**Kick-off: unmanned crop-spraying helicopter, battery-electric**

A regional plant-protection service is tendering for machines to spray terraces and wet paddies where tractors can't go. We plan 300 a year. The aim is a factory cost below €6,000, without chargers.

What the tender and its crews need:

- Carry 15 litres and spray it out in one flight of at most 12 minutes. Trim must not shift as the load drains.
- Cover a swath of at least 4 m. The service's calibration bench collects at 450 mm centres, so the nozzles must match it.
- Run at 44.4 V nominal from six-cell packs, which the crews' chargers take. Full-load hover may draw 3.6 kW.
- Weigh no more than 14.5 kg with packs and empty tanks.
- Fit a trailer bay 2.3 m long, 2.1 m wide and 0.8 m high. Blades may be folded.
- Pass an acceptance pull of 600 N rotor lift and a rotor shaft torque of 45 N m.
- Stay controllable to the ground if the motor stops.
- Let one person change packs without tools.
- Take a hard landing in parts that are cheap to replace, not in the drive.
- Survive crop chemicals, dust, rain and washing down, from 0 to 40 °C.
- Use metric fasteners and bearings that any dealer stocks, because the service does its own repairs.

We have general machining, sheet metal, welding, printing and assembly in house. Regular suppliers cover castings, forgings, extrusions, composite laminating, plastics and rubber moulding, gears, springs, heat treatment, plating, painting, electronics and wiring.

Please come back with a layout, the load cases, and an open list of what can't be met.

**Design reasoning**

**What 15 litres asks of the rotor**

My mass estimate is 16.6 kg with packs. That is already over the limit, and I come back to it below. With 15 kg of liquid the machine hovers at 31.6 kg, or 310 N. The 600 N acceptance pull is therefore about 1.9 g.

Power sets the rotor's size. A 2.08 m disc has 3.4 m², which gives an ideal hover power of 1.9 kW, or about 2.7 kW at a figure of merit of 0.7. The tail rotor and losses bring the supply to roughly 3.5 kW. A handier 1.6 m rotor would need about 3.5 kW at its shaft before the tail rotor and any losses, so it is out. I run the rotor at 1,300 rpm, where hover takes about 20 N m.

The load must leave without moving the trim. One belly tank would do that, but its filler would lie under the frame. I use two tanks, one each side, centred on the mast and draining together. Each is blown in HDPE, which stands up to the chemicals, and hangs by its pinched flanges on four 16 mm posts. The posts are thick so that a full tank's bounce should stay above the blades' 43 Hz (2 × 1,300 / 60). Posts alone give about 70 Hz; the plastic flanges lower that, so it needs a tap test. The two packs, 4.1 kg at 268 mm ahead of the mast, balance about 1.1 kg of tail a metre behind it.

**Gearing down between the tanks**

A 320 rpm/V motor needs about 9.5 to 1. In one belt stage from 20 teeth that means a wheel of about 300 mm, and the tanks leave 180 mm. So there are two stages:

- A 5 mm pitch belt, 20 to 52 teeth.
- A 17-tooth steel pinion driving a 62-tooth acetal gear of module 2, for 9.48 to 1 in all.

At 45 N m on the rotor the motor gives 4.75 N m. That is 6.1 kW at the rotor, against the motor's 7 kW peak. The tail rotor's 36 N adds at least 0.45 kW, and losses come on top. Whether 7 kW is enough must be worked out before release; if it isn't, the motor must grow. Continuously it can hold 28 N m. At peak the gear tooth carries 12.3 N m / 17 mm = 726 N, about 39 MPa at its root, against 17 in hover. Acetal runs dry against steel, but I count this gear as a wear part, whose life must be bench-run before release.

If the motor stops, the rotor must run on. Two sprag clutches in the gear's hub let it, each good for 17 N m and 34 at peak. The tail drive is taken from the mast, so the tail keeps turning too.

The mast is 15 mm steel tube with an 8 mm bore. At 45 N m it sees 74 MPa in the plain tube and perhaps four times that at a cross hole, so it is 42CrMo4, hardened and ground. It runs in three 6002 bearings. A cross-bolted collar passes the lift into the middle one.

Milled blocks between two laser-cut 2 mm aluminium plates, 70 mm apart, carry all this. The main gear and the tail drive's pulley reach out through windows in the plates. A cast gearbox would need patterns and would hide the belts. Plates suit 300 a year and let the crew see what they are mending.

**Holding and steering the blades**

The blades are a bought carbon pair, already balanced. Each weighs 0.43 kg with its middle at 0.574 m, so it pulls 0.43 × 0.574 × 136² = 4.6 kN. With the grip I take 4.9 kN. This pull goes through a thrust bearing to a 10 mm spindle and across to the other blade, so the hub never carries it. The M6 end screw sees 4,900 / 20.1 = 244 MPa. The spindle teeters in two rubber dampers. An 8 mm shoulder screw holds each blade in double shear at 46 MPa.

Three servos at 120° move the swashplate. At 13° of pitch each blade tries to flatten itself with about 1.0 N m, or 28 N at the 36 mm arm. If one servo took both links it would need 56 N × 18 mm = 1.0 N m, against 1.2 rated and 3.5 peak. Air loads come on top and need a test.

**Countering 45 N m at the tail**

With the tail shaft 1,262 mm behind the mast, 45 N m asks for 36 N. The 350 mm tail rotor should give 44 N at 6,565 rpm. A shaft with two bevel boxes could drive it, but a 3 mm pitch belt with a quarter twist costs and weighs less. It runs inside the tail tube.

A carbon tube would be lighter. The cost aim decides for 6061 tube, 40 × 0.8 mm. At the rear clamp 44 N × 1.007 m over 947 mm³ makes 47 MPa.

The tail servo works a pushrod, a bellcrank and a slider. At full pitch I estimate about 1.2 N m on it, which is all of its rating, against 3.5 peak. That has to be tested. The belt is tightened by sliding the tail case aft, for which the cone stay's slots give 5 mm.

**Spray, legs and shell**

Emptying 15 litres in 12 minutes needs 1.25 L/min. Four nozzles of 0.28 L/min fall short, so there are five, 450 mm apart. They give 1.4 L/min and empty the tanks in 10.7 minutes. The middle one stands 52 mm further aft on its bracket. The pump gives 1.5 L/min at 3 bar, a margin of only 7 %. Each tank has a shut-off cock, so the strainer can be opened with liquid aboard.

The legs are two bent 6061 hoops on 14 × 2.5 mm skids, welded soft and then aged as a whole. They have no dampers. In a hard landing the hoops bend. The welded gear unbolts from the frame at four clamps, once canopy, boom and strainer are off.

The shell is six halves of formed and painted ABS. Laminated glass fibre would be stiffer, but it takes hand work on 1,800 halves a year, and injection tools for a fairing 1.21 m long don't pay at 300. Formers, seam strips and brackets are PA12 printed from powder, with no tooling. Swashplate rings, hub and grips are milled or turned from 7075.

**Supply, wiring and assembly**

Two 16 Ah packs in series feed a 200 A controller. Hover takes about 80 A, and peak torque about 160 A for seconds, without the tail's share. A 25 A regulator feeds the four servos, which stall at 4 × 6.2 = 24.8 A. A small backup battery keeps them alive if the packs fail. Auxiliary power runs on the left plate, signals and servo leads on the right, and hoses below.

Assembly starts with gear, countershaft and bearing blocks stacked on the mast. The side plates close round them with motor, idlers and bars. Then come landing gear, the tail built on its tube, belts (the tail's is laid round the mast before the top bearing block goes on), swashplate and head, electrics and pump, boom, shell, tanks and blades. Packs and canopy go on last. The canopy comes off with two thumb screws.

**Check against the brief**

- Load: met, with little room to spare. The tank section is about 314 cm², so 7.5 litres reach to just below the neck.
- Trim: the tanks are centred on the mast, but their suction hoses are 72 and 360 mm long. Whether they drain evenly is to be tested.
- Spraying time: 10.7 minutes by nozzle rating. Even at 3.6 kW throughout, that takes 640 of the packs' 710 Wh. A little liquid stays in the drain sumps, which lie 18 mm below the outlets. Take-off, turns and landing get only 1.3 minutes; if they need more, nozzles and pump must grow. To be tested.
- Swath: the outer nozzles are 1.8 m apart and the downwash must do the rest. To be tested.
- Nozzle pitch: met, 450 mm.
- Supply: 44.4 V, met. Hover power: about 3.5 kW at 15 °C, to be tested. Air at 40 °C is 8 % thinner and takes it to about 3.65 kW, a miss against 3.6 unless the mass comes down.
- Mass: missed. About 16.6 kg against 14.5, the price of metal and ABS where composites would be lighter. To be confirmed on the scales. Shell, side plates and boom arms weigh under 2 kg together, so laminate there can't shed 2.1 kg. Would the service take 16.6 kg, and 3.65 kW at 40 °C, or must frame, drive and tail be lightened too before release, which will press on the €6,000? I would take nothing off the legs, which bend early as it is.
- Trailer: met. With blades folded at flat pitch the machine is 2.01 m long, 1.85 m wide and 0.67 m high.
- 600 N and 45 N m: to be tested. The clutches' seat is the tight spot. Pressed in dry, with the hub warm and the loosest fit, I expect it to slip near 48 N m. That is only 7 % above the peak, and the tail drive adds at least 3.3 N m, so dry they could slip. In flight that would take the drive from the rotor, so the clutches must be pressed in with retaining compound, in the hub and on the mast. If it holds only 5 N/mm² when warm, it should still add π × 15 × 22 × 7.5 × 5 = 39 N m on the mast, the smaller seat, and more in the hub. Before release they must be torque-tested warm, and they must still overrun freely with the compound. Changing one takes heat.
- Control after a motor stop: provided for by clutches and backup battery, to be tested in flight.
- Pack change without tools: met. Thumb screws, straps and plugs come off by hand.
- Hard landing: to be tested. I expect the hoops to bend above about 0.7 m/s with full tanks, which is early: before release their 18 × 1.5 mm tube needs a thicker wall.
- Chemicals, dust, rain, washing, 0 to 40 °C: not shown. HDPE suits the tanks, but some spray solvents attack ABS and the acrylic box lid, and the clutches have no lip seals. Before release the paint must pass a soak test, and the clutches, the lid and its unpainted ABS box need better protection.
- Dealer parts: screws and bearings are metric catalogue sizes. Whether every dealer stocks the clutches and the small thrust bearings is to be checked.
- Cost: not costed, to be done before release. Aluminium tube and plate, formed ABS and the belt-driven tail serve it.

Two doubts stay open. The quarter-twist belt has to prove its life. The tail boom may also have a vibration mode near the tail rotor's speed, so the tail blades must be balanced and kept clean of dried spray. Clean blades alone won't save a boom from cracking in flight: before release a tap test must find the mode, and the tube's wall or diameter must change until it lies well clear of 109 Hz (6,565 / 60), which may add weight aft. The changes called for before release aren't in the model yet: its tail tube is still 40 × 0.8 mm and its hoops 18 × 1.5 mm, its clutches are pressed in dry and unsealed, its electronics box is bare ABS with an acrylic lid, and its frame, drive and tail have not been lightened.

design.py (build123d, millimetres) builds the pieces and their assembly, and ends with product, the parts list, where each made piece names the folder of its shop programs. Its other words: bodies: what moves as one, the first standing still; joins: how the copies of a body hold; joints: a tree, each at 0 in the pose drawn; loops: pins that close a linkage; couples: gears, screws, belts and cables; order: each copy with the way it comes from, and how far; show: about six seconds of the product at work; carries: the load of its use; yearly: how many are made in a year; spec: the ratings, loads, sizes and flows of such a product; drives: what moves each axis; tools: tool points with their payload; balances: it walks, flies, swims or balances; harnesses: wires and cables with their ends, holds and runs, cut to length. Part 1 of 5:

FILE: design.py
"""Battery-electric crop-spraying helicopter, 15 litres. x forward, y left, z up; the origin lies under the mast."""
import math
from contextlib import contextmanager
from functools import cache

from build123d import *


X, Y, Z = Vector(1, 0, 0), Vector(0, 1, 0), Vector(0, 0, 1)
LEFT, RIGHT = SIDES = (1, -1)
STANDING = (Align.CENTER, Align.CENTER, Align.MIN)


def sin(degrees):
    return math.sin(math.radians(degrees))


def cos(degrees):
    return math.cos(math.radians(degrees))


def tan(degrees):
    return math.tan(math.radians(degrees))


# ---------------------------------------------------------------- shell and tanks
SKIN = 1.0
SKIRT, FORM_DROP = 3, 2.5  # the surface and the forming tool run this far past the seam
SEAM_DRAFT, SEAM_GAP = 4, 0.3
# Rows: place along the body, half width, low edge, widest line, high edge, fullness below and above (2 is an ellipse).
CANOPY_ROWS = [
    (-350, 76, 300, 430, 537, 2.4, 2.4), (-257, 82, 280, 425, 553, 2.5, 2.5), (-170, 85, 255, 415, 568, 2.6, 2.6),
    (-60, 86, 225, 395, 587, 2.6, 2.7), (60, 87, 210, 365, 594, 2.6, 2.8), (150, 91, 216, 342, 589, 2.6, 2.7),
    (195, 96, 231, 338, 585, 2.6, 2.6), (235, 98, 239, 338, 580, 2.6, 2.5), (285, 98, 233, 338, 571, 2.5, 2.4),
    (340, 94, 238, 338, 555, 2.4, 2.3), (400, 85, 251, 340, 530, 2.3, 2.2), (462, 71, 272, 344, 495, 2.2, 2.1),
    (506, 56, 302, 348, 460, 2.1, 2.1), (545, 36, 324, 352, 421, 2, 2), (564, 19, 337, 355, 390, 2, 2), (572, 3, 352, 357, 363, 2, 2)]
FAIRING_ROWS = [
    (-1372, 3, 464, 469, 474, 2, 2), (-1366, 16, 450, 469, 488, 2, 2), (-1352, 28, 439, 469, 499, 2.1, 2.1),
    (-1330, 34, 434, 470, 504, 2.2, 2.2), (-1280, 36, 433, 470, 507, 2.3, 2.3), (-1200, 37, 432, 470, 509, 2.3, 2.3),
    (-1100, 38, 428, 470, 510, 2.2, 2.2), (-885, 40, 426, 469, 513, 2.2, 2.1), (-756, 42, 418, 466, 515, 2.1, 2.1),
    (-626, 47, 405, 461, 517, 2.1, 2), (-500, 55, 382, 453, 519, 2.1, 2), (-410, 63, 360, 445, 520, 2.2, 2.1),
    (-315, 72, 331, 434, 522, 2.4, 2.2), (-230, 78, 318, 426, 524, 2.6, 2.3), (-120, 81, 310, 420, 526, 2.6, 2.4)]
CHEEK, CHEEK_FROM, CHEEK_TO, CHEEK_Z, CHEEK_ABOVE, CHEEK_BELOW = 15, 370, 190, 336, 14, 50  # the chine beside the batteries
TURRET_TOP = 616
TURRET_ROWS = [(520, -8, 135, 70), (560, -8, 120, 70), (590, -4, 102, 66), (610, 0, 82, 60), (630, 0, 48, 46)]  # z, x, half length, half width
FIN_ROWS = [(490, -1316, 33, 8), (564, -1343.3, 21.3, 5), (566.5, -1343.3, 19, 2.6)]
FIN_RAKE = 9
BLISTER_X, BLISTER_Z, BLISTER_R = -735, 487, 34
CANOPY_SEAT = (235, 89, 390)  # flat dimples for the screws: x, y of the inner face, z
COVER_Y, COVER_SEAT_D, TURRET_SEAT_T = 73, 14, 1.2  # a straight driver passes over or behind the tanks to these seats
TURRET_SEATS, FRONT_SEAT = [(-100, COVER_Y, 460), (70, COVER_Y, 472)], (-172, COVER_Y, 378)
FAIRING_SEATS, FIN_SEAT = [(-354, 58, 472), (-885, 37, 472), (-1160, 34, 472), (-1327, 31, 472)], (-1327, 6, 518)
FAIRING_STRIPS = {"Front ridge strip": (-829, -455, Z), "Rear ridge strip": (-1204, -830, Z),
                  "Front belly strip": (-869, -495, -Z), "Rear belly strip": (-1204, -900, -Z)}  # from, to, the seam that each lies behind
FAIRING_STRIP_W, FAIRING_STRIP_T, SEAM_SCREW_Y, SEAM_SCREW_END, GLUE_GAP = 24, 1.3, 7, 25, 0.1
CANOPY_SEAT_D, CANOPY_HOLE_D, FAIRING_SEAT_D = 20, 12, 10
CANOPY_FROM, CANOPY_GAP, NOTCH_PLAY = 136, 0.5, 0.5  # the seam at which the nose comes off for a change of packs
STRIP_FROM, STRIP_W, KEEL_STRIP, LIP, LIP_Z = 300, 28, (140, 200), (8, 16), 432
RIDGE_SCREW = Pos(-230, -12, 556.2) * Rot(10.7, -9.7, 0)  # square to the skin
SCOOP_AT, SCOOP_L, SCOOP_W, SCOOP_RAKE = (-62, 75, 506), 120, 14, 7
TURRET_SLOT = [(-43, 640), (-114, 580), (-150, 590)]  # the mast's opening runs on down the rear slope
TURRET_EDGE = [(-356, 556), (-165, 420), (CANOPY_FROM - CANOPY_GAP, 420), (CANOPY_FROM - CANOPY_GAP, 640), (240, 640), (240, 180), (-400, 180), (-400, 640),
               *TURRET_SLOT, (-356, 590)]
FAIRING_EDGE = [(-290, 540), (-158, 438), (-158, 338), (-290, 338), (-335, 322), (-335, 280), (-90, 280), (-90, 540)]
INLET_AT, INLET_L, INLET_W, INLET_RAKE = (467, 444), 88, 28, -38
OUTLETS = [(-197, 384, 50), (-235, 403, 44), (-269, 420, 36), (-305, 438, 32)]  # x, z, length
OUTLET_W, OUTLET_RAKE = 15, 66
TAIL_WINDOWS = {side: [(-1212, 450), (-1212, top), (-1284, top), (-1284, 450)] for side, top in ((LEFT, 504), (RIGHT, 497))}  # the left one bares the clamp screws
TAIL_NOTCHES = {LEFT: [(-1270, 462), (-1270, 482), (-1314, 482), (-1314, 462)], RIGHT: [(-1212, 440), (-1212, 460), (-1272, 460), (-1272, 440)]}

TANK_Y, TANK_WALL = 152, 1.5
TANK_ROWS = [(186, 26, -10, 36, 78, 2.4, 2.4), (196, 46, -84, 16, 108, 3.2, 3.2), (222, 58, -122, 4, 129, 4.2, 4.2), (275, 62, -138, 0, 138, 5, 5),
             (350, 62, -138, 0, 138, 5, 5), (425, 62, -138, 0, 138, 5, 5), (446, 57, -130, 0, 130, 4.6, 4.6), (456, 48, -70, 0, 70, 3, 3)]
NECK_D, NECK_TOP, CAP_D, CAP_H = 86, 490, 98, 30
NECK_PITCH, NECK_THREAD_H, NECK_THREAD_Z = 6, 1.3, -18
SUMP_X, SUMP_D, SUMP_Z, FUNNEL_TOP, FUNNEL_SLOPE = 40, 32, 160, 201, 35
DRAW_X, DRAW_D, DRAW_Z = -52, 26, 178  # boss of the outlet elbow
PORT_D, STEM_D, BARB_D = 12, 9, 10.4  # a fitting's barbed stem snaps through a grommet in the port
TANK_FLANGE_T, TANK_FLANGE_X, TANK_FLANGE_Z = 2 * TANK_WALL, 156, (285, 432)
TANK_BOLTS = [(x, z) for x in (-147, 147) for z in (326, 407)]
TANK_TICKS = range(284, 440, 32)  # a litre apart

# ---------------------------------------------------------------- standard parts
PITCH = {3: 0.5, 4: 0.7, 5: 0.8, 6: 1.0}  # ISO 261 coarse
CLEAR = {3: 3.4, 4: 4.5, 5: 5.5, 6: 6.6}  # ISO 273 medium
CLOSE = {3: 3.1, 4: 4.1, 5: 5.1, 6: 6.1}  # for bolts in shear
TAPPING_CORE = 2.3  # for ST2.9 in plastics
FINE = {3: 3.2, 4: 4.3}  # ISO 273 fine
CAP_HEAD = {3: (5.5, 2.5), 4: (7, 3), 5: (8.5, 4), 6: (10, 5)}  # ISO 4762: across, key
BUTTON_HEAD = {3: (5.7, 1.65, 2), 4: (7.6, 2.2, 2.5), 5: (9.5, 2.75, 3)}  # ISO 7380: across, high, key
LOCKNUT = {3: (5.5, 2.4, 4), 4: (7, 3.2, 5), 5: (8, 4.7, 6.5), 6: (10, 5.2, 7)}  # ISO 10511: flats, metal, overall
SHOULDER = {6: (25, 5, 9.5, 10, 4.5, 3), 8: (35, 6, 11, 13, 5.5, 4)}  # ISO 7379 by its shoulder: length, thread, its length, head across, high, key
WASHER = {5: (5.3, 10, 1), 6: (6.4, 12, 1.6)}  # ISO 7089
BEARINGS = {6002: (15, 32, 9), 6001: (12, 28, 8), 6000: (10, 26, 8), 6806: (30, 42, 7), "F6800": (10, 19, 5), "F688": (8, 16, 5), 688: (8, 16, 5), 685: (5, 11, 5)}  # ISO 15
BEARING_FLANGE, SNAP_RING, KEY = {"F688": (18, 1.1), "F6800": (21, 1)}, (29, 33.6, 1.5), (3, 20, 1.8)  # across, thick; SW30; DIN 6885 A: side, length, depth in the shaft
MAIN_THRUST, TAIL_THRUST, CLUTCH = (10, 24, 9), (8, 16, 5), (15, 35, 11)  # 51100, F8-16M, CSK15
LEAD_IN, SNUG, SLIP, PRESS, END_PLAY = 0.5, 0.02, 0.04, 0.04, 0.05
K6, N6, M7, N7 = 0.01, 0.02, 0.01, 0.02  # ISO 286: tight on a journal, on the seat of a clutch, in a small housing, in a large one
BALL_D, BALL_HALF, ROD_END_L, ROD_END_THREAD = 7, 4.5, 15, 9  # M3 rod end
SERVO_CASE, SERVO_OFFSET, SERVO_HOLES, SERVO_TAB, SERVO_TOP = (40, 20, 38), 10, (48, 10), 2.5, 8  # standard servo
HORN_Z, HORN_T, HORN_R, TAIL_HORN_R = 9.5, 5, 18, 10
SERVO_REACH = HORN_Z + HORN_T + BALL_HALF

# ---------------------------------------------------------------- frame
FRAME_IN, PLATE_T = 35, 2
FRAME_OUT = FRAME_IN + PLATE_T
PLATE_OUTLINE = [(-196, 316), (-114, 316), (-114, 349), (-2, 349), (10, 316), (200, 316), (346, 329), (346, 342.5), (165, 342.5), (165, 438), (232, 455),
                 (232, 469.5), (89, 469.5), (89, 520), (40, 532), (-40, 532), (-114, 520), (-124, 470), (-272, 470), (-272, 337.5), (-196, 337.5)]
PLATE_WINDOWS = [(-58, 58, 370, 399), (-50, 42, 462, 481), (76, 132, 368, 436), (-250, -183, 358, 394), (-72, -14, 428, 446), (28, 62, 326, 358),
                 (-108, -80, 428, 446), (-160, -112, 358, 392)]  # x, x, z, z
TIE_BRIDGES = [(58, 454), (-24, 454), (-84, 474), (-202, 460), (-84, 388), (-170, 348)]
BLOCK_T, BLOCK_HOLE_D, SEAT_LIP, BLOCK_ARM_W, BLOCK_ARMS, TOP_ARMS = 12, 14, 1.5, 10, (-93, -65, -16, 16), (-16, 16)
LOWER_BLOCK_Z, MIDDLE_BLOCK_Z, TOP_BLOCK_Z = 369, 408, 530  # the faces that the bearings go in from
BAR_W, BAR_H, BAR_DROP, BAR_HOLE_Y = 8, 12, 8, 22
DECK_T, TRAY_Z, SHELF_Z, PUMP_DECK_Z = 2, 345, 472, 335
TRAY_BARS, SHELF_BARS, PUMP_BARS = (212, 335), (125, 222), (-205, -262)
TRAY_X, TRAY_HALF, TRAY_CORNER, EAR_Y, EAR_W, EAR_H, EAR_R = (168, 368), 66, 8, 71, 36, 55, 3
SHELF_X, SHELF_HALF = (93, 320), 36
PUMP_DECK_X, PUMP_DECK_Y = (-269, -198), (-64, 32)
POST_D, GROMMET_LIP = 10, 2
TANK_POST_D, TANK_POST_TIP, TANK_POST_TAPER, TANK_POST_FLATS, TIE_ROD_L = 16, 12, (66, 88), (10, 95, 12), 100  # flats: across, place, length
THUMB_COLLAR, THUMB_HEAD = (8, 6), (16, 3.5)  # DIN 464 M4
CANOPY_POST_END = CANOPY_SEAT[1] - GROMMET_LIP

# ---------------------------------------------------------------- main drive
MAST_D, MAST_BORE, MAST_Z, MAST_SLIDE_Z = 15, 8, (356, 640), 540
MODULE, GEAR_TEETH, PINION_TEETH, BACKLASH = 2, 62, 17, 0.15
GEAR_Z, GEAR_W, GEAR_WEB, GEAR_HUB_D, GEAR_BOLT_R = 373, 22, 8, 44, 28
GEAR_RECESS = (GEAR_W - GEAR_WEB) / 2
COUNTER_X, COUNTER_D = -MODULE * (GEAR_TEETH + PINION_TEETH) / 2, 12
HTD_5M, HTD_3M = (5, 1.14, 3.3, 2.2, 1.5, 0.5), (3, 0.76, 1.9, 1.3, 1.2, 0.35)  # pitch, pitch line over the tips, groove, its depth, belt's back, tip radius
MOTOR_TEETH, COUNTER_TEETH, TAIL_DRIVE_TEETH, TAIL_TEETH = 20, 52, 101, 20
BELT_Z, BELT_W, TAIL_BELT_W, FLANGE_T, FLANGE_H = 334, 20, 9, 1.5, 2.5
GEAR_WINDOW_D, COUNTER_WINDOW_D, TAIL_DRIVE_WINDOW_D = 14, 21, 25
PULLEY_HUB_TOP, PULLEY_PIN = 21, 16.5  # above the belt's middle
MOTOR_X, MOTOR_Z, MOTOR_D, MOTOR_L, MOTOR_BASE, MOTOR_BOLT_R = 104.2, 364, 63, 78, 14, 15  # a belt of 550 sets MOTOR_X
MOTOR_SHAFT_D, KEY_Z, MOUNT_T, MOUNT_L, MOUNT_SCREW_X = 10, 337, 8, 46, 16
CLUTCH_Z, COLLAR_D, LIFT_BOLT_Z, TAIL_DRIVE_BOLT_Z = 372, 26, 401, 484
CLUTCH_SEAT_D = CLUTCH[1] - 0.05  # IT7; it alone passes the rotor's torque, also when the hub is warm
IDLER_X, IDLER_D, IDLER_BAR_Z, IDLER_SCREW_X, IDLER_WEB, IDLER_WEB_D = -78, 15, 455, 6, 1, 9.5
IDLER_W = 2 * BEARINGS[685][2] + IDLER_WEB

# ---------------------------------------------------------------- rotor head
ROTOR_R, HUB_Z, AZIMUTH, BLADE_PITCH = 1040, 650, -64, 5
HUB_W, HUB_LOW, HUB_TOP, HUB_HALF, HUB_BOLT_Z, BUTTON_D, BUTTON_H = 28, 600, 667, 27.5, 624, 44, 5
GRIP_D, GRIP_FROM, GRIP_WEB_END, FORK_FROM, BLADE_BOLT_R, GRIP_TO = 32, 30, 63, 86, 108, 124
GRIP_FORK_D, GRIP_FLARE, GRIP_FLAT, ARM_FLAT, ARM_SCREWS, ARM_PAD, ARM_T = 35, (66, 76), 16, 14.5, (43, 51), 8, 10
BLADE_BOLT_D, FORK_BUSH_D, BUSH_FLANGE = 8, 12, (1.5, 2)  # the flange: proud, thick
SPINDLE_D, TEETER, GRIP_WEB_D, SHIM_T, DAMPER_D, DAMPER_L = 10, 1.5, 15, 2, 18, 12
DAMPER_BORE, DAMPER_SEAT, BUTTON_SCREW_X = 9.7, 11, 4.5
OUTER_BEARING_FROM = GRIP_WEB_END + MAIN_THRUST[2] + 1
SPINDLE_HALF = OUTER_BEARING_FROM + BEARINGS[6000][2]
CHORD, BLADE_NOSE, ROOT_T, ROOT_W = 84, 24, 18, 36
BLADE_L = ROTOR_R - BLADE_BOLT_R
BLADE_ROWS = [(-30, CHORD, 24, 0), (45, CHORD, 24, 0), (170, CHORD, 11.5, 0), (BLADE_L - 60, CHORD, 10.5, 0), (BLADE_L, 58, 6, 22)]  # span, chord, thickness, sweep
SWASH_Z, SWASH_R, LINK_R, LINK_RISE, SWASH_ARM, SWASH_BOSS = 560, 52, 36, 11, 8, 2
SWASH_BALL, SPIGOT_END, SNAP_GROOVE = (22, 26, 12, 9), -6.5, 1.6  # GE15C: sphere, outside, widths
STAY_PIVOT_X, STAY_BALL_X, NOSE_W = 40, 46, 11  # the scissor that keeps the lower ring from turning
FOLLOWER_Z, FOLLOWER_L, DRAG_LINK_L, LEVER_T, PIVOT_D = 609, 40, 32, 6, 6
SERVO_Z, SERVO_ROD_L, PITCH_ROD_L = 502, 42, 66
SERVO_SWING = 43  # full collective and full cyclic together
SIDE_SERVO_X, REAR_SERVO_X = SWASH_R * cos(60) + HORN_R, -SWASH_R - HORN_R
SERVO_SPACER_L = FRAME_IN - SERVO_REACH - SERVO_TAB

# ---------------------------------------------------------------- tail
TAIL_X, TAIL_Z, TAIL_ROTOR_R, TAIL_AZIMUTH, TAIL_PITCH = -1262, 472, 175, -20, 5
TUBE_D, TUBE_WALL, TUBE_FRONT, TUBE_CLAMPS = 40, 0.8, -140, (-150, -255)
CLAMP_T, CLAMP_GAP, CLAMP_EAR, TUBE_SCREW_Y, SADDLE_SCREW_DROP = 12, 0.5, 14, 27, 25
CASE_R, CASE_X, CASE_SEAT, CHEEK_R, CHEEK_Y, CASE_EAR_Z, CASE_SCREWS, KEEL = 24, (22, 52), 26, 13, (9, 16), 28, (32, 45), 50
TAIL_SHAFT_D, SHAFT_FLAT, SHAFT_FLAT_L, TAIL_BOSS_D, CASE_SLIT, TAIL_WEB_D, LINK_BALL_D, PUSHROD_D = 8, 3.5, 6, 10.5, 1.5, 11.5, 5, 6
CHEEK_OUT, BRIDGE_X = 18, (10, 16)  # a bridge sets the right cheek and its bearing out toward the rotor
TAIL_BEARING_Y = CHEEK_Y[0] - BEARING_FLANGE["F688"][1]
TAIL_SERVO_AT = (-212, 424)
CRANK_LONG, CRANK_SHORT, CRANK_DROP, SLIDER_Y, YOKE_OUT, RING_BOSS = 28, 20, 23, -48.5, 12.5, 14
RING_W, RING_LEAD_IN = 7.7, 0.3  # the two bearings meet before both their flanges seat
TAIL_GRIP_W, TAIL_GRIP_FROM, TAIL_WEB_END, TAIL_STUB_END, TAIL_FORK_FROM, TAIL_BOLT_R, TAIL_GRIP_TO, TAIL_ARM_R = 22, 8.5, 15.5, 26, 30, 44, 54, 16
TAIL_CHORD, TAIL_CAMBER, TAIL_ROOT_T, TAIL_ROOT_W = 46, 0.025, 4.4, 24  # 44 N and more at 6,565 rpm, against 36 N for the rotor's peak torque
TAIL_GRIP_T, TAIL_BOLT_D, TAIL_BUSH_D, TAIL_SPIGOT_D = 20, 6, 10, 8
TAIL_ROTOR_Y = SLIDER_Y - YOKE_OUT - math.sqrt(DRAG_LINK_L ** 2 - (TAIL_ARM_R * (1 - cos(TAIL_PITCH))) ** 2) - TAIL_ARM_R * sin(TAIL_PITCH)
GUARD_X, GUARD_D, GUARD_WALL, GUARD_SOCKET, GUARD_PATH = -1232, 8, 2, 18, [36, (45, 50), 196]  # straight, (bend, radius), straight
AERIAL_X, AERIAL_SPREAD, AERIAL_L = -885, 55, 60
FORMER_L, FORMER_R, FORMER_PAD, FORMER_RIM, EYE_W, EYE_D = 12, 23, 25, (60, 348, 516), PUSHROD_D + 7, PUSHROD_D + 2.2
CONE_STAY_X, CONE_STAY_TIP, CONE_STAY_LAP, CONE_STAY_SCREWS, BELT_TAKE_UP = (-59, 16.5), 14, 16, [(12.5, 8), (12.5, -8)], 5  # about the tail shaft

# ---------------------------------------------------------------- landing gear
LEG_X, TRACK, HOOP_Z, HOOP_D, GEAR_WALL, LEG_LEAN, HOOP_R = 174, 470, 304, 18, 1.5, 9, 54
SKID_D, SKID_WALL, SKID_BACK, RAIL_D, RAIL_Z, VENT_D, VENT_UP = 14, 2.5, -262, 12, 106, 3, 18
SKID_PATH = [458, (38, 30), 24, (-38, 30), 20]
LEG_L = (HOOP_Z - SKID_D / 2 - HOOP_R * (1 - sin(LEG_LEAN))) / cos(LEG_LEAN)
HOOP_PATH = [LEG_L, (90 - LEG_LEAN, HOOP_R), TRACK - 2 * (LEG_L * sin(LEG_LEAN) + HOOP_R * cos(LEG_LEAN)), (90 - LEG_LEAN, HOOP_R), LEG_L]
WHEEL_D, WHEEL_W, FORK_W, FORK_H, FORK_SOCKET, FORK_REACH = 60, 18, 27, 18, 16, 36
JAW_L, JAW_T, JAW_SCREW_X, JAW_SIDE_SCREW = 40, 10, 14, (6, 20)

# ---------------------------------------------------------------- spray gear
BOOM_X, BOOM_Z, BOOM_D, BOOM_WALL, SLEEVE_D, SLEEVE_HALF = -232, 274, 20, 0.8, 24, 150
NOZZLE_PITCH, CENTRE_NOZZLE_BACK, ARM_FROM, ARM_TO, BOOM_BOLT_Y, HANGER_Y = 450, 52, 70, 920, 132, 100
HOSE_SLOTS, HOSE_SLOT = (196, 378, 522, 828), (44, 9)
NOZZLE_PORT, NOZZLE_DROP = (20, 22), 54  # half the tee's length, its height over the boom
PUMP_AT, VALVE_AT, STRAINER_Z, STRAINER_REACH = (-233, 4), (-233, -48), 134, 48

# ---------------------------------------------------------------- electrics
PACK, PACK_X, PAD_T, STRAPS = (193, 66, 77), 268, 5, (192, 300)
BOX, BOX_X, BOX_WALL, BOX_BOSS, BOX_SCREWS, BOX_FEET, BOBBIN_H, GASKET_T = (120, 92, 45), 156, 2, 8, (96, 97), (106, 50), 8, 2
LID_T, LID_STOP = 3, (4.6, 1.4)  # the stops leave the foam squeezed by 30 %
BOX_Z = SHELF_Z + DECK_T + BOBBIN_H
WIRE_HOLE_D, WIRE_HOLE_Z, BOX_DRAFT, BOX_CORNER, BOX_LUG = 16, 32, 0.75, 5, (7, 9.5)
BOARD, BOARD_HOLES, BOARD_Y = (110, 41, 1.6), (102, 33), 22
BOARD_Z = BOX_Z + BOX_WALL + BOX_BOSS
ESC, ESC_X, ESC_HOLES = (86, 54, 32), 272, (70, 40)
SIDE_UNIT, BACKUP_W, SIDE_UNIT_AT = (55, 40, 17), 30, (160, 456)  # regulator and backup battery, in reach when the canopy is off
FUSE_HOLDER, FUSE_AT, FUSE_FEET = (34, 14, 24), (ESC_X, 39), (-11, 11)


# ================================================================ features
def along(at, way, x=None):
    """A place at a point, with its z along a direction."""
    return Location(Plane(origin=at, z_dir=way, x_dir=x))


def drilled(d, at, way, depth, point=False):
    add(Solid.make_cylinder(d / 2, depth, Plane(at, z_dir=way)), mode=Mode.SUBTRACT)
    if point:
        add(Solid.make_cone(d / 2, 0, d / 2 / tan(59), Plane(Vector(at) + way * depth, z_dir=way)), mode=Mode.SUBTRACT)


def tapped(d, at, way, depth):
    """A blind thread, drilled three pitches deeper. A through thread is drilled() at its major diameter."""
    drilled(d, at, way, depth)
    drilled(d - PITCH[d], at, way, depth + 3 * PITCH[d], point=True)


def seat(d, at, way, depth, lead=LEAD_IN):
    """A bore with a lead-in."""
    drilled(d, at, way, depth)
    add(Solid.make_cone(d / 2 + lead, d / 2, lead, Plane(at, z_dir=way)), mode=Mode.SUBTRACT)


def stepped(z, *steps, edge=LEAD_IN):
    """(diameter, z) along steps of (diameter, length), chamfered at both ends; a bore takes a negative edge."""
    points = []
    for d, length in steps:
        points += [(d, z), (d, z + length)]
        z += length
    (d0, z0), (d1, z1), c = points[0], points[-1], abs(edge)
    return [(d0 - 2 * edge, z0), (d0, z0 + c), *points[1:-1], (d1, z1 - c), (d1 - 2 * edge, z1)] if edge else points


def half_section(outside, bore=0):
    """The sketch that a turned piece is revolved from; bore is a diameter or a list like outside."""
    inside = bore if isinstance(bore, list) else [(bore, outside[0][1]), (bore, outside[-1][1])]
    with BuildSketch(Plane.XZ) as sketch:
        Polygon(*[(d / 2, z) for d, z in outside + inside[::-1]], align=None)
    return sketch.sketch


def inside_corners(sketch):
    face = sketch.face()
    covered = lambda v: sum(face.is_inside((v.X + 0.2 * cos(a), v.Y + 0.2 * sin(a))) for a in range(7, 360, 15))
    return [v for v in sketch.vertices() if covered(v) > 12]


def grid(x, y):
    return [(a * x / 2, b * y / 2) for a in SIDES for b in SIDES]


def path_end(path):
    """Where a tube ends that starts at the origin along x."""
    x = y = heading = 0
    for leg in path:
        if isinstance(leg, tuple):
            turn, length = leg[0], 2 * leg[1] * sin(abs(leg[0]) / 2)
        else:
            turn, length = 0, leg
        x, y, heading = x + length * cos(heading + turn / 2), y + length * sin(heading + turn / 2), heading + turn
    return x, y


def bent_tube(path, d, wall):
    """Starts at the origin along x and bends toward y."""
    with BuildPart() as tube:
        with BuildLine() as line:
            last = Line((0, 0), (path[0], 0))
            for leg in path[1:]:
                last = JernArc(last @ 1, last % 1, leg[1], leg[0]) if isinstance(leg, tuple) else Line(last @ 1, last @ 1 + (last % 1) * leg)
        with BuildSketch(Plane.YZ):
            Circle(d / 2)
            Circle(d / 2 - wall, mode=Mode.SUBTRACT)
        sweep(path=line.wire())
    return tube.part


def ring(bore, outside, length, z=0):
    with BuildPart() as piece:
        revolve(half_section([(outside, z), (outside, z + length)], bore))
    return piece.part


# ================================================================ standard parts
def hex_socket(key, top, depth):
    with BuildSketch(Plane.XY.offset(top)) as socket:
        RegularPolygon(key / 2, 6, major_radius=False)
    extrude(socket.sketch, amount=-depth, mode=Mode.SUBTRACT)


def shank(d, length):
    return [(0.78 * d, -length), (d, 0.11 * d - length), (d, 0)]


def cap_screw(d, length):
    head, key = CAP_HEAD[d]
    with BuildPart() as screw:
        revolve(half_section(shank(d, length) + [(head, 0), (head, 0.9 * d), (0.9 * head, d)]))
        hex_socket(key, d, 0.55 * d)
    return screw.part


def button_screw(d, length):
    head, high, key = BUTTON_HEAD[d]
    with BuildPart() as screw:
        revolve(half_section(shank(d, length) + [(head, 0), (head, 0.15 * high), (0.9 * head, 0.42 * high), (0.7 * head, 0.75 * high), (0.44 * head, high)]))
        hex_socket(key, high, 0.6 * high)
    return screw.part


def shoulder_screw(d):
    length, thread_d, thread_l, head, high, key = SHOULDER[d]
    with BuildPart() as screw:
        revolve(half_section([(across, z - length) for across, z in shank(thread_d, thread_l)] + stepped(-length, (d - SNUG, length), (head, high), edge=0.3)))
        hex_socket(key, high, 0.6 * high)
    return screw.part


def set_screw(d, length):
    with BuildPart() as screw:
        revolve(half_section(shank(d, length)))
        hex_socket(d / 2, 0, d / 2)
    return screw.part


def tapping_screw(d, length):
    with BuildPart() as screw:
        revolve(half_section([(0.6, -length), (d, 0.8 * d - length), (d, 0), (5.5, 0), (5.5, 1.4), (3.6, 2.4)]))
        with Locations((0, 0, 2.4)):
            Box(2.8, 0.6, 2.4, mode=Mode.SUBTRACT)
            Box(0.6, 2.8, 2.4, mode=Mode.SUBTRACT)
    return screw.part


def locknut(d):
    flats, metal, high = LOCKNUT[d]
    with BuildPart() as nut:
        with BuildSketch():
            RegularPolygon(flats / 2, 6, major_radius=False)
        extrude(amount=metal)
        revolve(half_section([(0.94 * flats, metal), (0.94 * flats, high - 0.6), (0.8 * flats, high)]))
        drilled(d, (0, 0, 0), Z, high)
    return nut.part


def plain_nut(d):
    flats, high, _ = LOCKNUT[d]
    with BuildPart() as nut:
        with BuildSketch():
            RegularPolygon(flats / 2, 6, major_radius=False)
            Circle(d / 2, mode=Mode.SUBTRACT)
        extrude(amount=high)
    return nut.part


def make_snap_ring():
    with BuildPart() as clip:
        add(ring(*SNAP_RING))
        Box(SNAP_RING[1], 3, 6, align=(Align.MIN, Align.CENTER, Align.CENTER), mode=Mode.SUBTRACT)
    return clip.part


def make_motor_key():
    """About its shaft, on the side toward x."""
    side, length, depth = KEY
    with BuildPart() as key:
        with BuildSketch(Plane.YZ.offset(MOTOR_SHAFT_D / 2 - depth)):
            SlotOverall(length, side, rotation=90)
        extrude(amount=side)
    return key.part


def inner_ring(number):
    bore, outside, width = BEARINGS[number]
    return ring(bore, bore + 0.32 * (outside - bore), width)


def outer_ring(number):
    """With its balls and seals, which stand back from the faces."""
    bore, outside, width = BEARINGS[number]
    seal, land = bore + 0.32 * (outside - bore) + 0.1, outside - 0.3 * (outside - bore)
    with BuildPart() as race:
        revolve(half_section([(outside, 0), (outside, width)], stepped(0, (land, 0.3), (seal, width - 0.6), (land, 0.3), edge=0)))
        if number in BEARING_FLANGE:
            add(ring(land, *BEARING_FLANGE[number]))
    return race.part


def thrust_race(size):
    """The loose-bored washer with the balls; it faces the hub."""
    bore, outside, high = size
    with BuildPart() as race:
        revolve(half_section(stepped(0, (outside, 0.3 * high), (outside - 1, 0.4 * high), edge=0), bore + 0.2))
    return race.part


def thrust_washer(size):
    bore, outside, high = size
    return ring(bore, outside - 0.2, 0.3 * high, 0.7 * high)


def make_rod_end():
    """About its ball, the shank along z."""
    with BuildPart() as end:
        with BuildSketch(Plane.YZ):
            Circle(5)
        extrude(amount=1.5, both=True)
        revolve(half_section([(2.8, 4), (2.8, 5), (5.5, 7), (5.5, ROD_END_L)]))
        Sphere(BALL_D / 2 + 0.03, rotation=(0, 90, 0), mode=Mode.SUBTRACT)
        drilled(3, (0, 0, ROD_END_L), -Z, ROD_END_THREAD)
    return end.part


def make_rod_end_ball():
    with BuildPart() as ball:
        Sphere(BALL_D / 2)
        revolve(half_section([(5.4, -BALL_HALF), (4.3, -3), (4.3, 3), (5.4, BALL_HALF)]))
        drilled(CLOSE[3], (0, 0, BALL_HALF), -Z, 2 * BALL_HALF)
    return ball.part


def make_servo():
    """About its output, with the top of the lugs at z = 0."""
    length, width, high = SERVO_CASE
    with BuildPart() as servo:
        with BuildSketch(Plane.XY.offset(SERVO_TOP)), Locations((SERVO_OFFSET, 0)):
            RectangleRounded(length, width, 2)
        extrude(amount=-high)
        with BuildSketch(), Locations((SERVO_OFFSET, 0)):
            RectangleRounded(length + 14, width - 1, 2)
            with Locations(*grid(*SERVO_HOLES)):
                Circle(CLEAR[3] / 2, mode=Mode.SUBTRACT)
        extrude(amount=-SERVO_TAB)
        drilled(CLOSE[6], (0, 0, SERVO_TOP), -Z, SERVO_TOP + END_PLAY)
    return servo.part


def make_servo_output():
    with BuildPart() as output:
        Cylinder(3, HORN_Z + 3, align=STANDING)
        drilled(3, (0, 0, HORN_Z + 3), -Z, 8)
    return output.part


def make_servo_horn():
    with BuildPart() as horn:
        with BuildSketch(Plane.XY.offset(HORN_Z)):
            Circle(6)
            SlotCenterPoint((HORN_R / 2, 0), (HORN_R, 0), 7)
        extrude(amount=HORN_T)
        drilled(6, (0, 0, HORN_Z), Z, 3)  # 25-tooth spline
        for x, d in ((0, CLEAR[3]), (TAIL_HORN_R, 3), (HORN_R, 3)):
            drilled(d, (x, 0, HORN_Z), Z, HORN_T)
    return horn.part


def grommet(bore, hole, panel):
    with BuildPart() as piece:
        revolve(half_section(stepped(-GROMMET_LIP, (hole + 3, GROMMET_LIP), (hole, panel), (hole + 3, GROMMET_LIP)), bore))
    return piece.part


# ================================================================ shell and tanks
def faired(rows, count):
    """Rows at even steps on curves that pass through the given ones without overshoot."""
    steps = [math.hypot(b[0] - a[0], 2 * max(abs(b[i] - a[i]) for i in (1, 2, 4))) ** 0.7 for a, b in zip(rows, rows[1:])]
    rates = [[(v - u) / h for u, v in zip(a, b)] for a, b, h in zip(rows, rows[1:], steps)]
    slopes = [rates[0], *([2 * p * q / (p + q) if p * q > 0 else 0 for p, q in zip(a, b)] for a, b in zip(rates, rates[1:])), rates[-1]]
    out = []
    for i in range(count):
        s, k = i * sum(steps) / (count - 1), 0
        while k < len(steps) - 1 and s > steps[k]:
            s, k = s - steps[k], k + 1
        t, h = s / steps[k], steps[k]
        out.append([(1 + 2 * t) * (1 - t) ** 2 * a + t * (1 - t) ** 2 * h * p + t * t * (3 - 2 * t) * b + t * t * (t - 1) * h * q
                    for a, b, p, q in zip(rows[k], rows[k + 1], slopes[k], slopes[k + 1])])
    return out


def rib(row, skirt, swell, half_count):
    """Points of the left half of a section, from its low edge to its high one."""
    x, half, low, mid, high, full_below, full_above = row
    points = []
    for k in range(-half_count, half_count + 1):
        s = abs(k) / half_count
        angle = math.pi / 2 * (0.4 * s + 0.6 * s ** 3 if swell else s)
        rise, n = (high - mid, full_above) if k > 0 else (low - mid, full_below)
        across, up = abs(math.cos(angle)), math.sin(angle)
        r = (across ** n + up ** n) ** (-1 / n)
        y = (half + skirt) * r * across
        z = mid + (rise - math.copysign(y * tan(SEAM_DRAFT), rise)) * r * up
        points.append(Vector(x, y - skirt + (swell(x, z) * r * across if swell else 0), z))
    return points


def hull(rows, wall=0.0, skirt=0, swell=None, stations=36, half_count=8):
    """A smooth body along X, set in by wall: its left half if it has a skirt, else the whole."""
    ribs = [rib(row, skirt, swell, half_count) for row in faired(rows, stations)]
    last, wires = 2 * half_count, []
    for i, points in enumerate(ribs):
        before, after, moved = ribs[max(i - 1, 0)], ribs[min(i + 1, stations - 1)], []
        for k, p in enumerate(points):
            around = points[k + 1] - points[k - 1] if 0 < k < last else Vector(0, -1 if k else 1, 0)
            q = p + (after[k] - before[k]).cross(around).normalized() * wall
            moved.append(Vector({0: p.X + wall, stations - 1: p.X - wall}.get(i, q.X), q.Y, q.Z))
        side = Edge.make_spline(moved, parameters=list(range(last + 1)))
        back = [Vector(p.X, -p.Y, p.Z) for p in moved[::-1]]
        wires.append(Wire([side, Edge.make_line(moved[-1], moved[0]) if skirt else Edge.make_spline(back, parameters=list(range(last + 1)))]))
    return Solid.make_loft(wires)


def cheek(x, z):
    grown = min(max((CHEEK_FROM - x) / (CHEEK_FROM - CHEEK_TO), 0), 1)
    return CHEEK * grown * grown * (3 - 2 * grown) * math.exp(-((z - CHEEK_Z) / (CHEEK_ABOVE if z > CHEEK_Z else CHEEK_BELOW)) ** 2)


def dimple(at, length, width, wall, rake=0, depth=14):
    """A flat-bottomed hollow with sides at 45 degrees, sunk into a left half."""
    x, y, z = at
    with BuildPart() as hollow:
        for rise in (0, depth):
            more = 2 * (rise + wall * tan(22.5))
            with BuildSketch(Plane.XZ.offset(wall - SKIN - y - rise)), Locations((x, z)):
                if length > width:
                    SlotOverall(length + more, width + more, rotation=rake)
                else:
                    Circle((width + more) / 2)
        loft(ruled=True)
    return hollow.part


@cache
def canopy_hull(wall):
    return hull(CANOPY_ROWS, wall, SKIRT, cheek, 40, 13)


def seam_plane(wall):
    return Plane.XZ.offset(FORM_DROP if wall else -SEAM_GAP / 2)


@cache
def canopy_form(wall):
    with BuildPart() as form:
        add(canopy_hull(wall))
        add(dimple(CANOPY_SEAT, CANOPY_SEAT_D, CANOPY_SEAT_D, wall), mode=Mode.SUBTRACT)
        split(bisect_by=seam_plane(wall), keep=Keep.BOTTOM)
        split(bisect_by=Plane((CANOPY_FROM - 40, 0, 0), z_dir=(1, -0.2, 0)))
    return form.part


def canopy_openings():
    """One notch passes the front hoop. The other two bear on the tank posts, one from below and one from above, so that the nose can't nod."""
    (x, low), (_, high) = TANK_BOLTS[2:]
    bearing = TANK_POST_D / 2 + NOTCH_PLAY
    with BuildSketch(Plane.XZ) as openings:
        with Locations((CANOPY_FROM, 400)):
            Rectangle(100, 480, align=(Align.MAX, Align.CENTER))
        with Locations((x - 12, high - bearing)):
            RectangleRounded(50, 24, 10.5, align=(Align.CENTER, Align.MIN))
        with Locations((x - 12, low + bearing)):
            RectangleRounded(50, 30, 10.5, align=(Align.CENTER, Align.MAX))
        with Locations((LEG_X - 30, HOOP_Z)):
            SlotOverall(88, 28)
        with Locations(INLET_AT):
            Ellipse(INLET_L / 2, INLET_W / 2, rotation=INLET_RAKE)
    return openings.sketch


def seat_holes(d, *seats):
    for x, y, z in seats:
        drilled(d, (x, y, z), Y, 2 * SKIN)


@cache
def make_canopy_left():
    with BuildPart() as canopy:
        add(canopy_form(0))
        add(canopy_form(SKIN), mode=Mode.SUBTRACT)
        extrude(canopy_openings(), amount=150, both=True, mode=Mode.SUBTRACT)
        seat_holes(CANOPY_HOLE_D, CANOPY_SEAT)
    return canopy.part


def make_canopy_right():
    with BuildPart() as canopy:
        add(make_canopy_left().mirror(Plane.XZ))
    return canopy.part


@cache
def turret_form(wall):
    with BuildPart() as form:
        for z, x, length, width in TURRET_ROWS:
            with BuildSketch(Plane.XY.offset(z)), Locations((x, 0)):
                Ellipse(width - wall, length - 1.3 * wall, rotation=-90)
        loft()
        split(bisect_by=Plane.XZ.offset(SKIRT - 0.2), keep=Keep.BOTTOM)
        add(canopy_hull(wall))
        for seat in TURRET_SEATS:
            add(dimple(seat, COVER_SEAT_D, COVER_SEAT_D, wall, depth=16), mode=Mode.SUBTRACT)
        add(dimple(SCOOP_AT, SCOOP_L, SCOOP_W, wall, SCOOP_RAKE), mode=Mode.SUBTRACT)
        split(bisect_by=seam_plane(wall), keep=Keep.BOTTOM)
        split(bisect_by=Plane((CANOPY_FROM + 100, 0, 0), z_dir=(-1, -1, 0)))  # the tool falls away gently, so that the sheet thins little
    return form.part


def turret_openings():
    with BuildSketch(Plane.XZ) as openings:
        Polygon(*TURRET_EDGE[::-1], align=None)
        fillet(openings.vertices(), 10.5)
    return openings.sketch


@cache
def make_turret_left():
    with BuildPart() as turret:
        add(turret_form(0))
        add(turret_form(SKIN), mode=Mode.SUBTRACT)
        split(bisect_by=Plane.XY.offset(TURRET_TOP), keep=Keep.BOTTOM)
        extrude(turret_openings(), amount=150, both=True, mode=Mode.SUBTRACT)
        seat_holes(CLEAR[5], *TURRET_SEATS)
    return turret.part


def make_turret_right():
    with BuildPart() as turret:
        add(make_turret_left().mirror(Plane.XZ))
        with Locations(RIDGE_SCREW):
            Cylinder(CLEAR[3] / 2, 6, mode=Mode.SUBTRACT)
    return turret.part


def backing(x0, x1, half, z0, z1, gap=0.1, depth=1.7):
    """What a box cuts from a layer behind the skin, on both sides of the seam."""
    with BuildPart() as strip:
        add(canopy_hull(SKIN + gap))
        add(canopy_hull(SKIN + depth), mode=Mode.SUBTRACT)
        with Locations((x0, 0, z0)):
            Box(x1 - x0, half, z1 - z0, align=Align.MIN, mode=Mode.INTERSECT)
        mirror(about=Plane.XZ)
    return strip.part


def make_seam_strip():
    """Bonded behind the seam round the nose."""
    return backing(STRIP_FROM, 700, STRIP_W / 2, 0, 700)


def make_keel_strip():
    return backing(*KEEL_STRIP, STRIP_W / 2, 0, LIP_Z)


def make_canopy_lip():
    """An arch bonded in the canopy's rear edge; its tongue slides under the turret."""
    tongue, bonded = LIP
    with BuildPart() as lip:
        for gap, x, length in ((0.1, CANOPY_FROM, bonded), (1, CANOPY_FROM - tongue, tongue)):
            add(canopy_hull(SKIN + gap) & Solid.make_box(length, 150, 200, Plane((x, 0, LIP_Z))))
        add(canopy_hull(SKIN + 2.4), mode=Mode.SUBTRACT)
        mirror(about=Plane.XZ)
    return lip.part


def make_ridge_joiner():
    """Bonded in the left half of the turret and screwed to the right."""
    x = RIDGE_SCREW.position.X
    with BuildPart() as joiner:
        add(backing(x - 12, x + 12, 20, LIP_Z, 700))
        with Locations(RIDGE_SCREW * Pos(0, 0, -6)):
            Cylinder(3.5, 8)
            Cylinder(TAPPING_CORE / 2, 12, mode=Mode.SUBTRACT)
    return joiner.part


@cache
def fairing_hull(wall):
    return hull(FAIRING_ROWS, wall, SKIRT, stations=56)


def fin_form(wall):
    with BuildPart() as fin:
        for (z, x, length, width), rake, drop, inset in zip(FIN_ROWS, (0, FIN_RAKE, FIN_RAKE), (0, 0.4, 1), (1, 1, 0.4)):
            with BuildSketch(Plane(Pos(x, 0, z - drop * wall) * Rot(0, rake, 0))):
                Ellipse(width - inset * wall, length - inset * wall, rotation=-90)
        loft(ruled=True)
    return fin.part


@cache
def fairing_form(wall):
    with BuildPart() as form:
        add(fin_form(wall))
        with Locations((BLISTER_X, 0, BLISTER_Z)):
            Sphere(BLISTER_R - wall, rotation=(90, 0, -90))
        split(bisect_by=Plane.XZ.offset(SKIRT - 0.2), keep=Keep.BOTTOM)
        add(fairing_hull(wall))
        for seat in FAIRING_SEATS:
            add(dimple(seat, FAIRING_SEAT_D, FAIRING_SEAT_D, wall), mode=Mode.SUBTRACT)
        add(dimple(FRONT_SEAT, COVER_SEAT_D, COVER_SEAT_D, wall), mode=Mode.SUBTRACT)
        split(bisect_by=seam_plane(wall), keep=Keep.BOTTOM)
    return form.part


def fairing_openings(side):
    with BuildSketch(Plane.XZ) as openings:
        Polygon(*FAIRING_EDGE, align=None)
        fillet(openings.vertices(), 10.5)
        Polygon(*TAIL_WINDOWS[side], align=None)
        Polygon(*TAIL_NOTCHES[side], align=None)
        with Locations((GUARD_X - BELT_TAKE_UP / 2, 420)):  # the case's keel slides aft in it
            Rectangle(26 + BELT_TAKE_UP, 32)
        with Locations((AERIAL_X, 414)):
            Rectangle(18, 30)
        fillet(openings.vertices().filter_by(lambda v: v.X < BLISTER_X), 4.5)
        for x, z, length in OUTLETS:
            with Locations((x, z)):
                RectangleRounded(length, OUTLET_W, 4.5, rotation=OUTLET_RAKE)
    return openings.sketch


def fairing_half(side):
    with BuildPart() as fairing:
        add(fairing_form(0))
        add(fairing_form(SKIN), mode=Mode.SUBTRACT)
        extrude(fairing_openings(side), amount=150, both=True, mode=Mode.SUBTRACT)
        seat_holes(CLEAR[3], *FAIRING_SEATS)
        seat_holes(CLEAR[5], FRONT_SEAT)
        drilled(CLEAR[3], Vector(FIN_SEAT) - Y * SKIN, Y, 3 * SKIN)
    return fairing.part


def make_fairing_left():
    return fairing_half(LEFT)


def make_fairing_right():
    with BuildPart() as fairing:
        add(fairing_half(RIGHT).mirror(Plane.XZ))
        with Locations(*[place for strip in FAIRING_STRIPS for place in seam_screws(strip)]):
            Cylinder(CLEAR[3] / 2, 6, mode=Mode.SUBTRACT)
    return fairing.part


@cache
def seam_screws(strip):
    """Three places beside the seam, square to the skin of the right half."""
    x0, x1, up = FAIRING_STRIPS[strip]
    hits = [fairing_hull(0).find_intersection_points(Axis((x, SEAM_SCREW_Y, TAIL_Z), up))[-1] for x in (x0 + SEAM_SCREW_END, (x0 + x1) / 2, x1 - SEAM_SCREW_END)]
    return [along((at.X, -at.Y, at.Z), (way.X, -way.Y, way.Z)) for at, way in hits]


def fairing_strip(name):
    """Bonded behind a seam of the left half and screwed to the right, so that the two make one closed shell."""
    x0, x1, up = FAIRING_STRIPS[name]
    screws = seam_screws(name)
    with BuildPart() as strip:
        with Locations(Vector((x0 + x1) / 2, FAIRING_STRIP_W / 4, TAIL_Z) + up * 75):
            Box(x1 - x0, FAIRING_STRIP_W / 2, 150)
        add(fairing_hull(SKIN + GLUE_GAP), mode=Mode.INTERSECT)
        add(fairing_hull(SKIN + GLUE_GAP + FAIRING_STRIP_T), mode=Mode.SUBTRACT)
        mirror(about=Plane.XZ)
        with Locations(*screws), Locations((0, 0, -5.8)):
            Cylinder(3.5, 8)
            Cylinder(TAPPING_CORE / 2, 12, mode=Mode.SUBTRACT)
    return strip.part


def make_front_ridge_strip():
    return fairing_strip("Front ridge strip")


def make_rear_ridge_strip():
    return fairing_strip("Rear ridge strip")


def make_front_belly_strip():
    return fairing_strip("Front belly strip")


def make_rear_belly_strip():
    return fairing_strip("Rear belly strip")


def neck_thread(z, turns, play=0.0, mode=Mode.ADD):
    """Right-handed, a turn at a time."""
    r, crest = NECK_D / 2, NECK_THREAD_H + play
    section = Face(Wire.make_polygon([(r - 0.5, 0, -1.2 - play), (r + crest, 0, -0.4 - play), (r + crest, 0, 0.4 + play), (r - 0.5, 0, 1.2 + play)]))
    turn = Solid.sweep(section, Edge.make_helix(NECK_PITCH, NECK_PITCH, r), is_frenet=True)
    for k in range(turns):
        add(Pos(0, 0, z + k * NECK_PITCH) * Rot(0, 0, 45) * turn, mode=mode)


@cache
def tank_form(wall, top=NECK_TOP):
    """The tank stands at its height in the product, about its own neck."""
    with BuildPart() as form:
        add(Plane(origin=(0, 0, 0), x_dir=Z, z_dir=X) * hull(TANK_ROWS, wall, stations=26, half_count=10))
        with Locations((0, 0, TANK_ROWS[-2][0])):
            Cylinder(NECK_D / 2 - wall, top + wall - TANK_ROWS[-2][0], rotation=(0, 0, 90), align=STANDING)
        with Locations((0, 0, TANK_ROWS[-1][0] - 1 - wall)):
            Cone(NECK_D / 2 + 4 - 0.4 * wall, NECK_D / 2 - 2 - 0.4 * wall, 6, rotation=(0, 0, 90), align=STANDING)
        for x, d, z in ((SUMP_X, SUMP_D, SUMP_Z), (DRAW_X, DRAW_D, DRAW_Z)):
            with Locations((x, 0, z + wall)):
                Cylinder(d / 2 - wall, 50, rotation=(0, 0, 90), align=STANDING)
            fillet([e for e in form.edges().filter_by(GeomType.CIRCLE) if abs(e.center().Z - z - wall) < 0.01], 4 - wall)
            rise = FUNNEL_TOP - z - 5
            with Locations((x, 0, z + 5 + 0.3 * wall)):
                Cone(d / 2 - wall - 0.5, d / 2 - wall + rise * tan(FUNNEL_SLOPE), rise, rotation=(0, 0, 90), align=STANDING)
        if not wall:  # flanges, pinched shut between the halves of the mould
            low, high = TANK_FLANGE_Z
            with BuildSketch(Plane.XZ), Locations((0, (low + high) / 2)):
                RectangleRounded(2 * TANK_FLANGE_X, high - low, 12)
            extrude(amount=TANK_FLANGE_T / 2, both=True)
            neck_thread(NECK_TOP + NECK_THREAD_Z, 2)
            with Locations(*[(0, side * TANK_ROWS[4][1], z) for side in SIDES for z in TANK_TICKS]):
                Box(24, 0.8, 2, mode=Mode.SUBTRACT)
    return form.part

def make_tank():
    with BuildPart() as tank:
        add(tank_form(0))
        add(tank_form(TANK_WALL), mode=Mode.SUBTRACT)
        top, _, _, _, end, *_ = TANK_ROWS[5]
        with BuildSketch(Plane.XY.offset(TANK_FLANGE_Z[0])), PolarLocations(end - TANK_WALL, 2):  # the crease where the two walls fold into a flange
            RegularPolygon(1, 4)
        extrude(amount=top - TANK_FLANGE_Z[0], mode=Mode.SUBTRACT)
        for x, z in TANK_BOLTS:
            drilled(CLEAR[5], (x, TANK_FLANGE_T, z), -Y, 2 * TANK_FLANGE_T)
        for x, z in ((SUMP_X, SUMP_Z), (DRAW_X, DRAW_Z)):
            drilled(PORT_D, (x, 0, z), Z, TANK_WALL)
    return tank.part


# ================================================================ frame
SERVO_BAYS = [(SIDE_SERVO_X + SERVO_OFFSET, SERVO_Z), (REAR_SERVO_X - SERVO_OFFSET, SERVO_Z), (TAIL_SERVO_AT[0] + SERVO_OFFSET, TAIL_SERVO_AT[1])]
BLOCK_SCREWS = ([(x, z) for x in BLOCK_ARMS for z in (LOWER_BLOCK_Z - BLOCK_T / 2, MIDDLE_BLOCK_Z + BLOCK_T / 2)]
                + [(x, TOP_BLOCK_Z - BLOCK_T / 2) for x in TOP_ARMS])
BAR_SCREWS = ([(x, TRAY_Z - BAR_DROP) for x in TRAY_BARS] + [(x, SHELF_Z - BAR_DROP) for x in SHELF_BARS] + [(x, PUMP_DECK_Z + BAR_DROP) for x in PUMP_BARS]
              + [(IDLER_X + s * IDLER_SCREW_X, IDLER_BAR_Z) for s in SIDES])
SADDLE_SCREWS = ([(x, TAIL_Z - SADDLE_SCREW_DROP) for x in TUBE_CLAMPS]
                 + [(end * LEG_X + s * JAW_SIDE_SCREW[0], HOOP_Z + JAW_SIDE_SCREW[1]) for end in SIDES for s in SIDES])
MOUNT_SCREWS = [(MOTOR_X + s * MOUNT_SCREW_X, MOTOR_Z - MOUNT_T / 2) for s in SIDES]
COVER_POSTS = [(x, z) for x, _, z in (*TURRET_SEATS, FRONT_SEAT)]


def make_side_plate():
    """Flat, with the product's z as its y."""
    with BuildPart() as plate:
        with BuildSketch() as outline:
            Polygon(*PLATE_OUTLINE, align=None)
            fillet(outline.vertices(), 4)
            for x0, x1, z0, z1 in PLATE_WINDOWS:
                with Locations(((x0 + x1) / 2, (z0 + z1) / 2)):
                    RectangleRounded(x1 - x0, z1 - z0, 5, mode=Mode.SUBTRACT)
            with Locations(*SERVO_BAYS):
                RectangleRounded(SERVO_CASE[0] + 0.5, SERVO_CASE[1] + 1, 1, mode=Mode.SUBTRACT)
                with Locations(*grid(*SERVO_HOLES)):
                    Circle(CLEAR[3] / 2, mode=Mode.SUBTRACT)
            with Locations((TAIL_SERVO_AT[0], TAIL_SERVO_AT[1] + TAIL_HORN_R)):  # lets a driver reach the pushrod's screw
                Circle(5, mode=Mode.SUBTRACT)
            for d, places in ((3, BLOCK_SCREWS + BAR_SCREWS), (4, SADDLE_SCREWS), (5, COVER_POSTS), (6, TANK_BOLTS)):
                with Locations(*places):
                    Circle(CLEAR[d] / 2, mode=Mode.SUBTRACT)
            with Locations(*MOUNT_SCREWS):  # the motor slides to tension its belt
                SlotCenterToCenter(5, CLEAR[4], mode=Mode.SUBTRACT)
            with Locations(*TIE_BRIDGES), Locations((0, 4), (0, -4)):
                SlotOverall(7, 2.5, mode=Mode.SUBTRACT)
            with Locations(SIDE_UNIT_AT), GridLocations(SIDE_UNIT[0] + 1, 0, 2, 1):
                SlotOverall(10.6, 2.5, rotation=90, mode=Mode.SUBTRACT)
        extrude(amount=PLATE_T)
    return plate.part


def side_threads(d, places, depth):
    for x, z in places:
        for side in SIDES:
            tapped(d, (x, side * FRAME_IN, z), Y * -side, depth)


def bearing_seat(number, x):
    bore, outside, width = BEARINGS[number]
    seat(outside - N7, (x, 0, 0), -Z, width)
    drilled(outside - 2 * SEAT_LIP, (x, 0, 0), -Z, BLOCK_T)


def make_bearing_block():
    """Carries mast and countershaft; one lies under the gears and one, turned over, above them."""
    with BuildPart() as block:
        with BuildSketch() as outline:
            Circle(23)
            with Locations((COUNTER_X, 0)):
                Circle(20.5)
            with Locations((COUNTER_X / 2, 0)):
                Rectangle(-COUNTER_X, 22)
            with Locations(*[(x, 0) for x in BLOCK_ARMS]):
                Rectangle(BLOCK_ARM_W, 2 * FRAME_IN)
            fillet(inside_corners(outline), 4.5)
        extrude(amount=-BLOCK_T)
        bearing_seat(6002, 0)
        bearing_seat(6001, COUNTER_X)
        drilled(BLOCK_HOLE_D, ((BLOCK_ARMS[1] + BLOCK_ARMS[2]) / 2, 0, 0), -Z, BLOCK_T)
        side_threads(3, [(x, -BLOCK_T / 2) for x in BLOCK_ARMS], 9)
    return block.part


def make_top_block():
    with BuildPart() as block:
        with BuildSketch() as outline:
            Circle(20.5)
            Rectangle(STAY_PIVOT_X + 6, NOSE_W, align=(Align.MIN, Align.CENTER))
            with Locations(*[(x, 0) for x in TOP_ARMS]):
                Rectangle(BLOCK_ARM_W, 2 * FRAME_IN)
            fillet(inside_corners(outline), 4.5)
        extrude(amount=-BLOCK_T)
        bearing_seat(6002, 0)
        side_threads(3, [(x, -BLOCK_T / 2) for x in TOP_ARMS], 9)
        drilled(3, (STAY_PIVOT_X, NOSE_W / 2, -BLOCK_T / 2), -Y, NOSE_W)
    return block.part


def make_motor_mount():
    with BuildPart() as mount:
        with BuildSketch():
            RectangleRounded(MOUNT_L, 2 * FRAME_IN, 2)
            with Locations((0, FRAME_IN), (0, -FRAME_IN)):
                RectangleRounded(20, 28, 6, mode=Mode.SUBTRACT)
            Circle(BLOCK_HOLE_D / 2, mode=Mode.SUBTRACT)
            with PolarLocations(MOTOR_BOLT_R, 4, 45):
                Circle(CLEAR[4] / 2, mode=Mode.SUBTRACT)
        extrude(amount=-MOUNT_T)
        side_threads(4, [(s * MOUNT_SCREW_X, -MOUNT_T / 2) for s in SIDES], 11)
    return mount.part
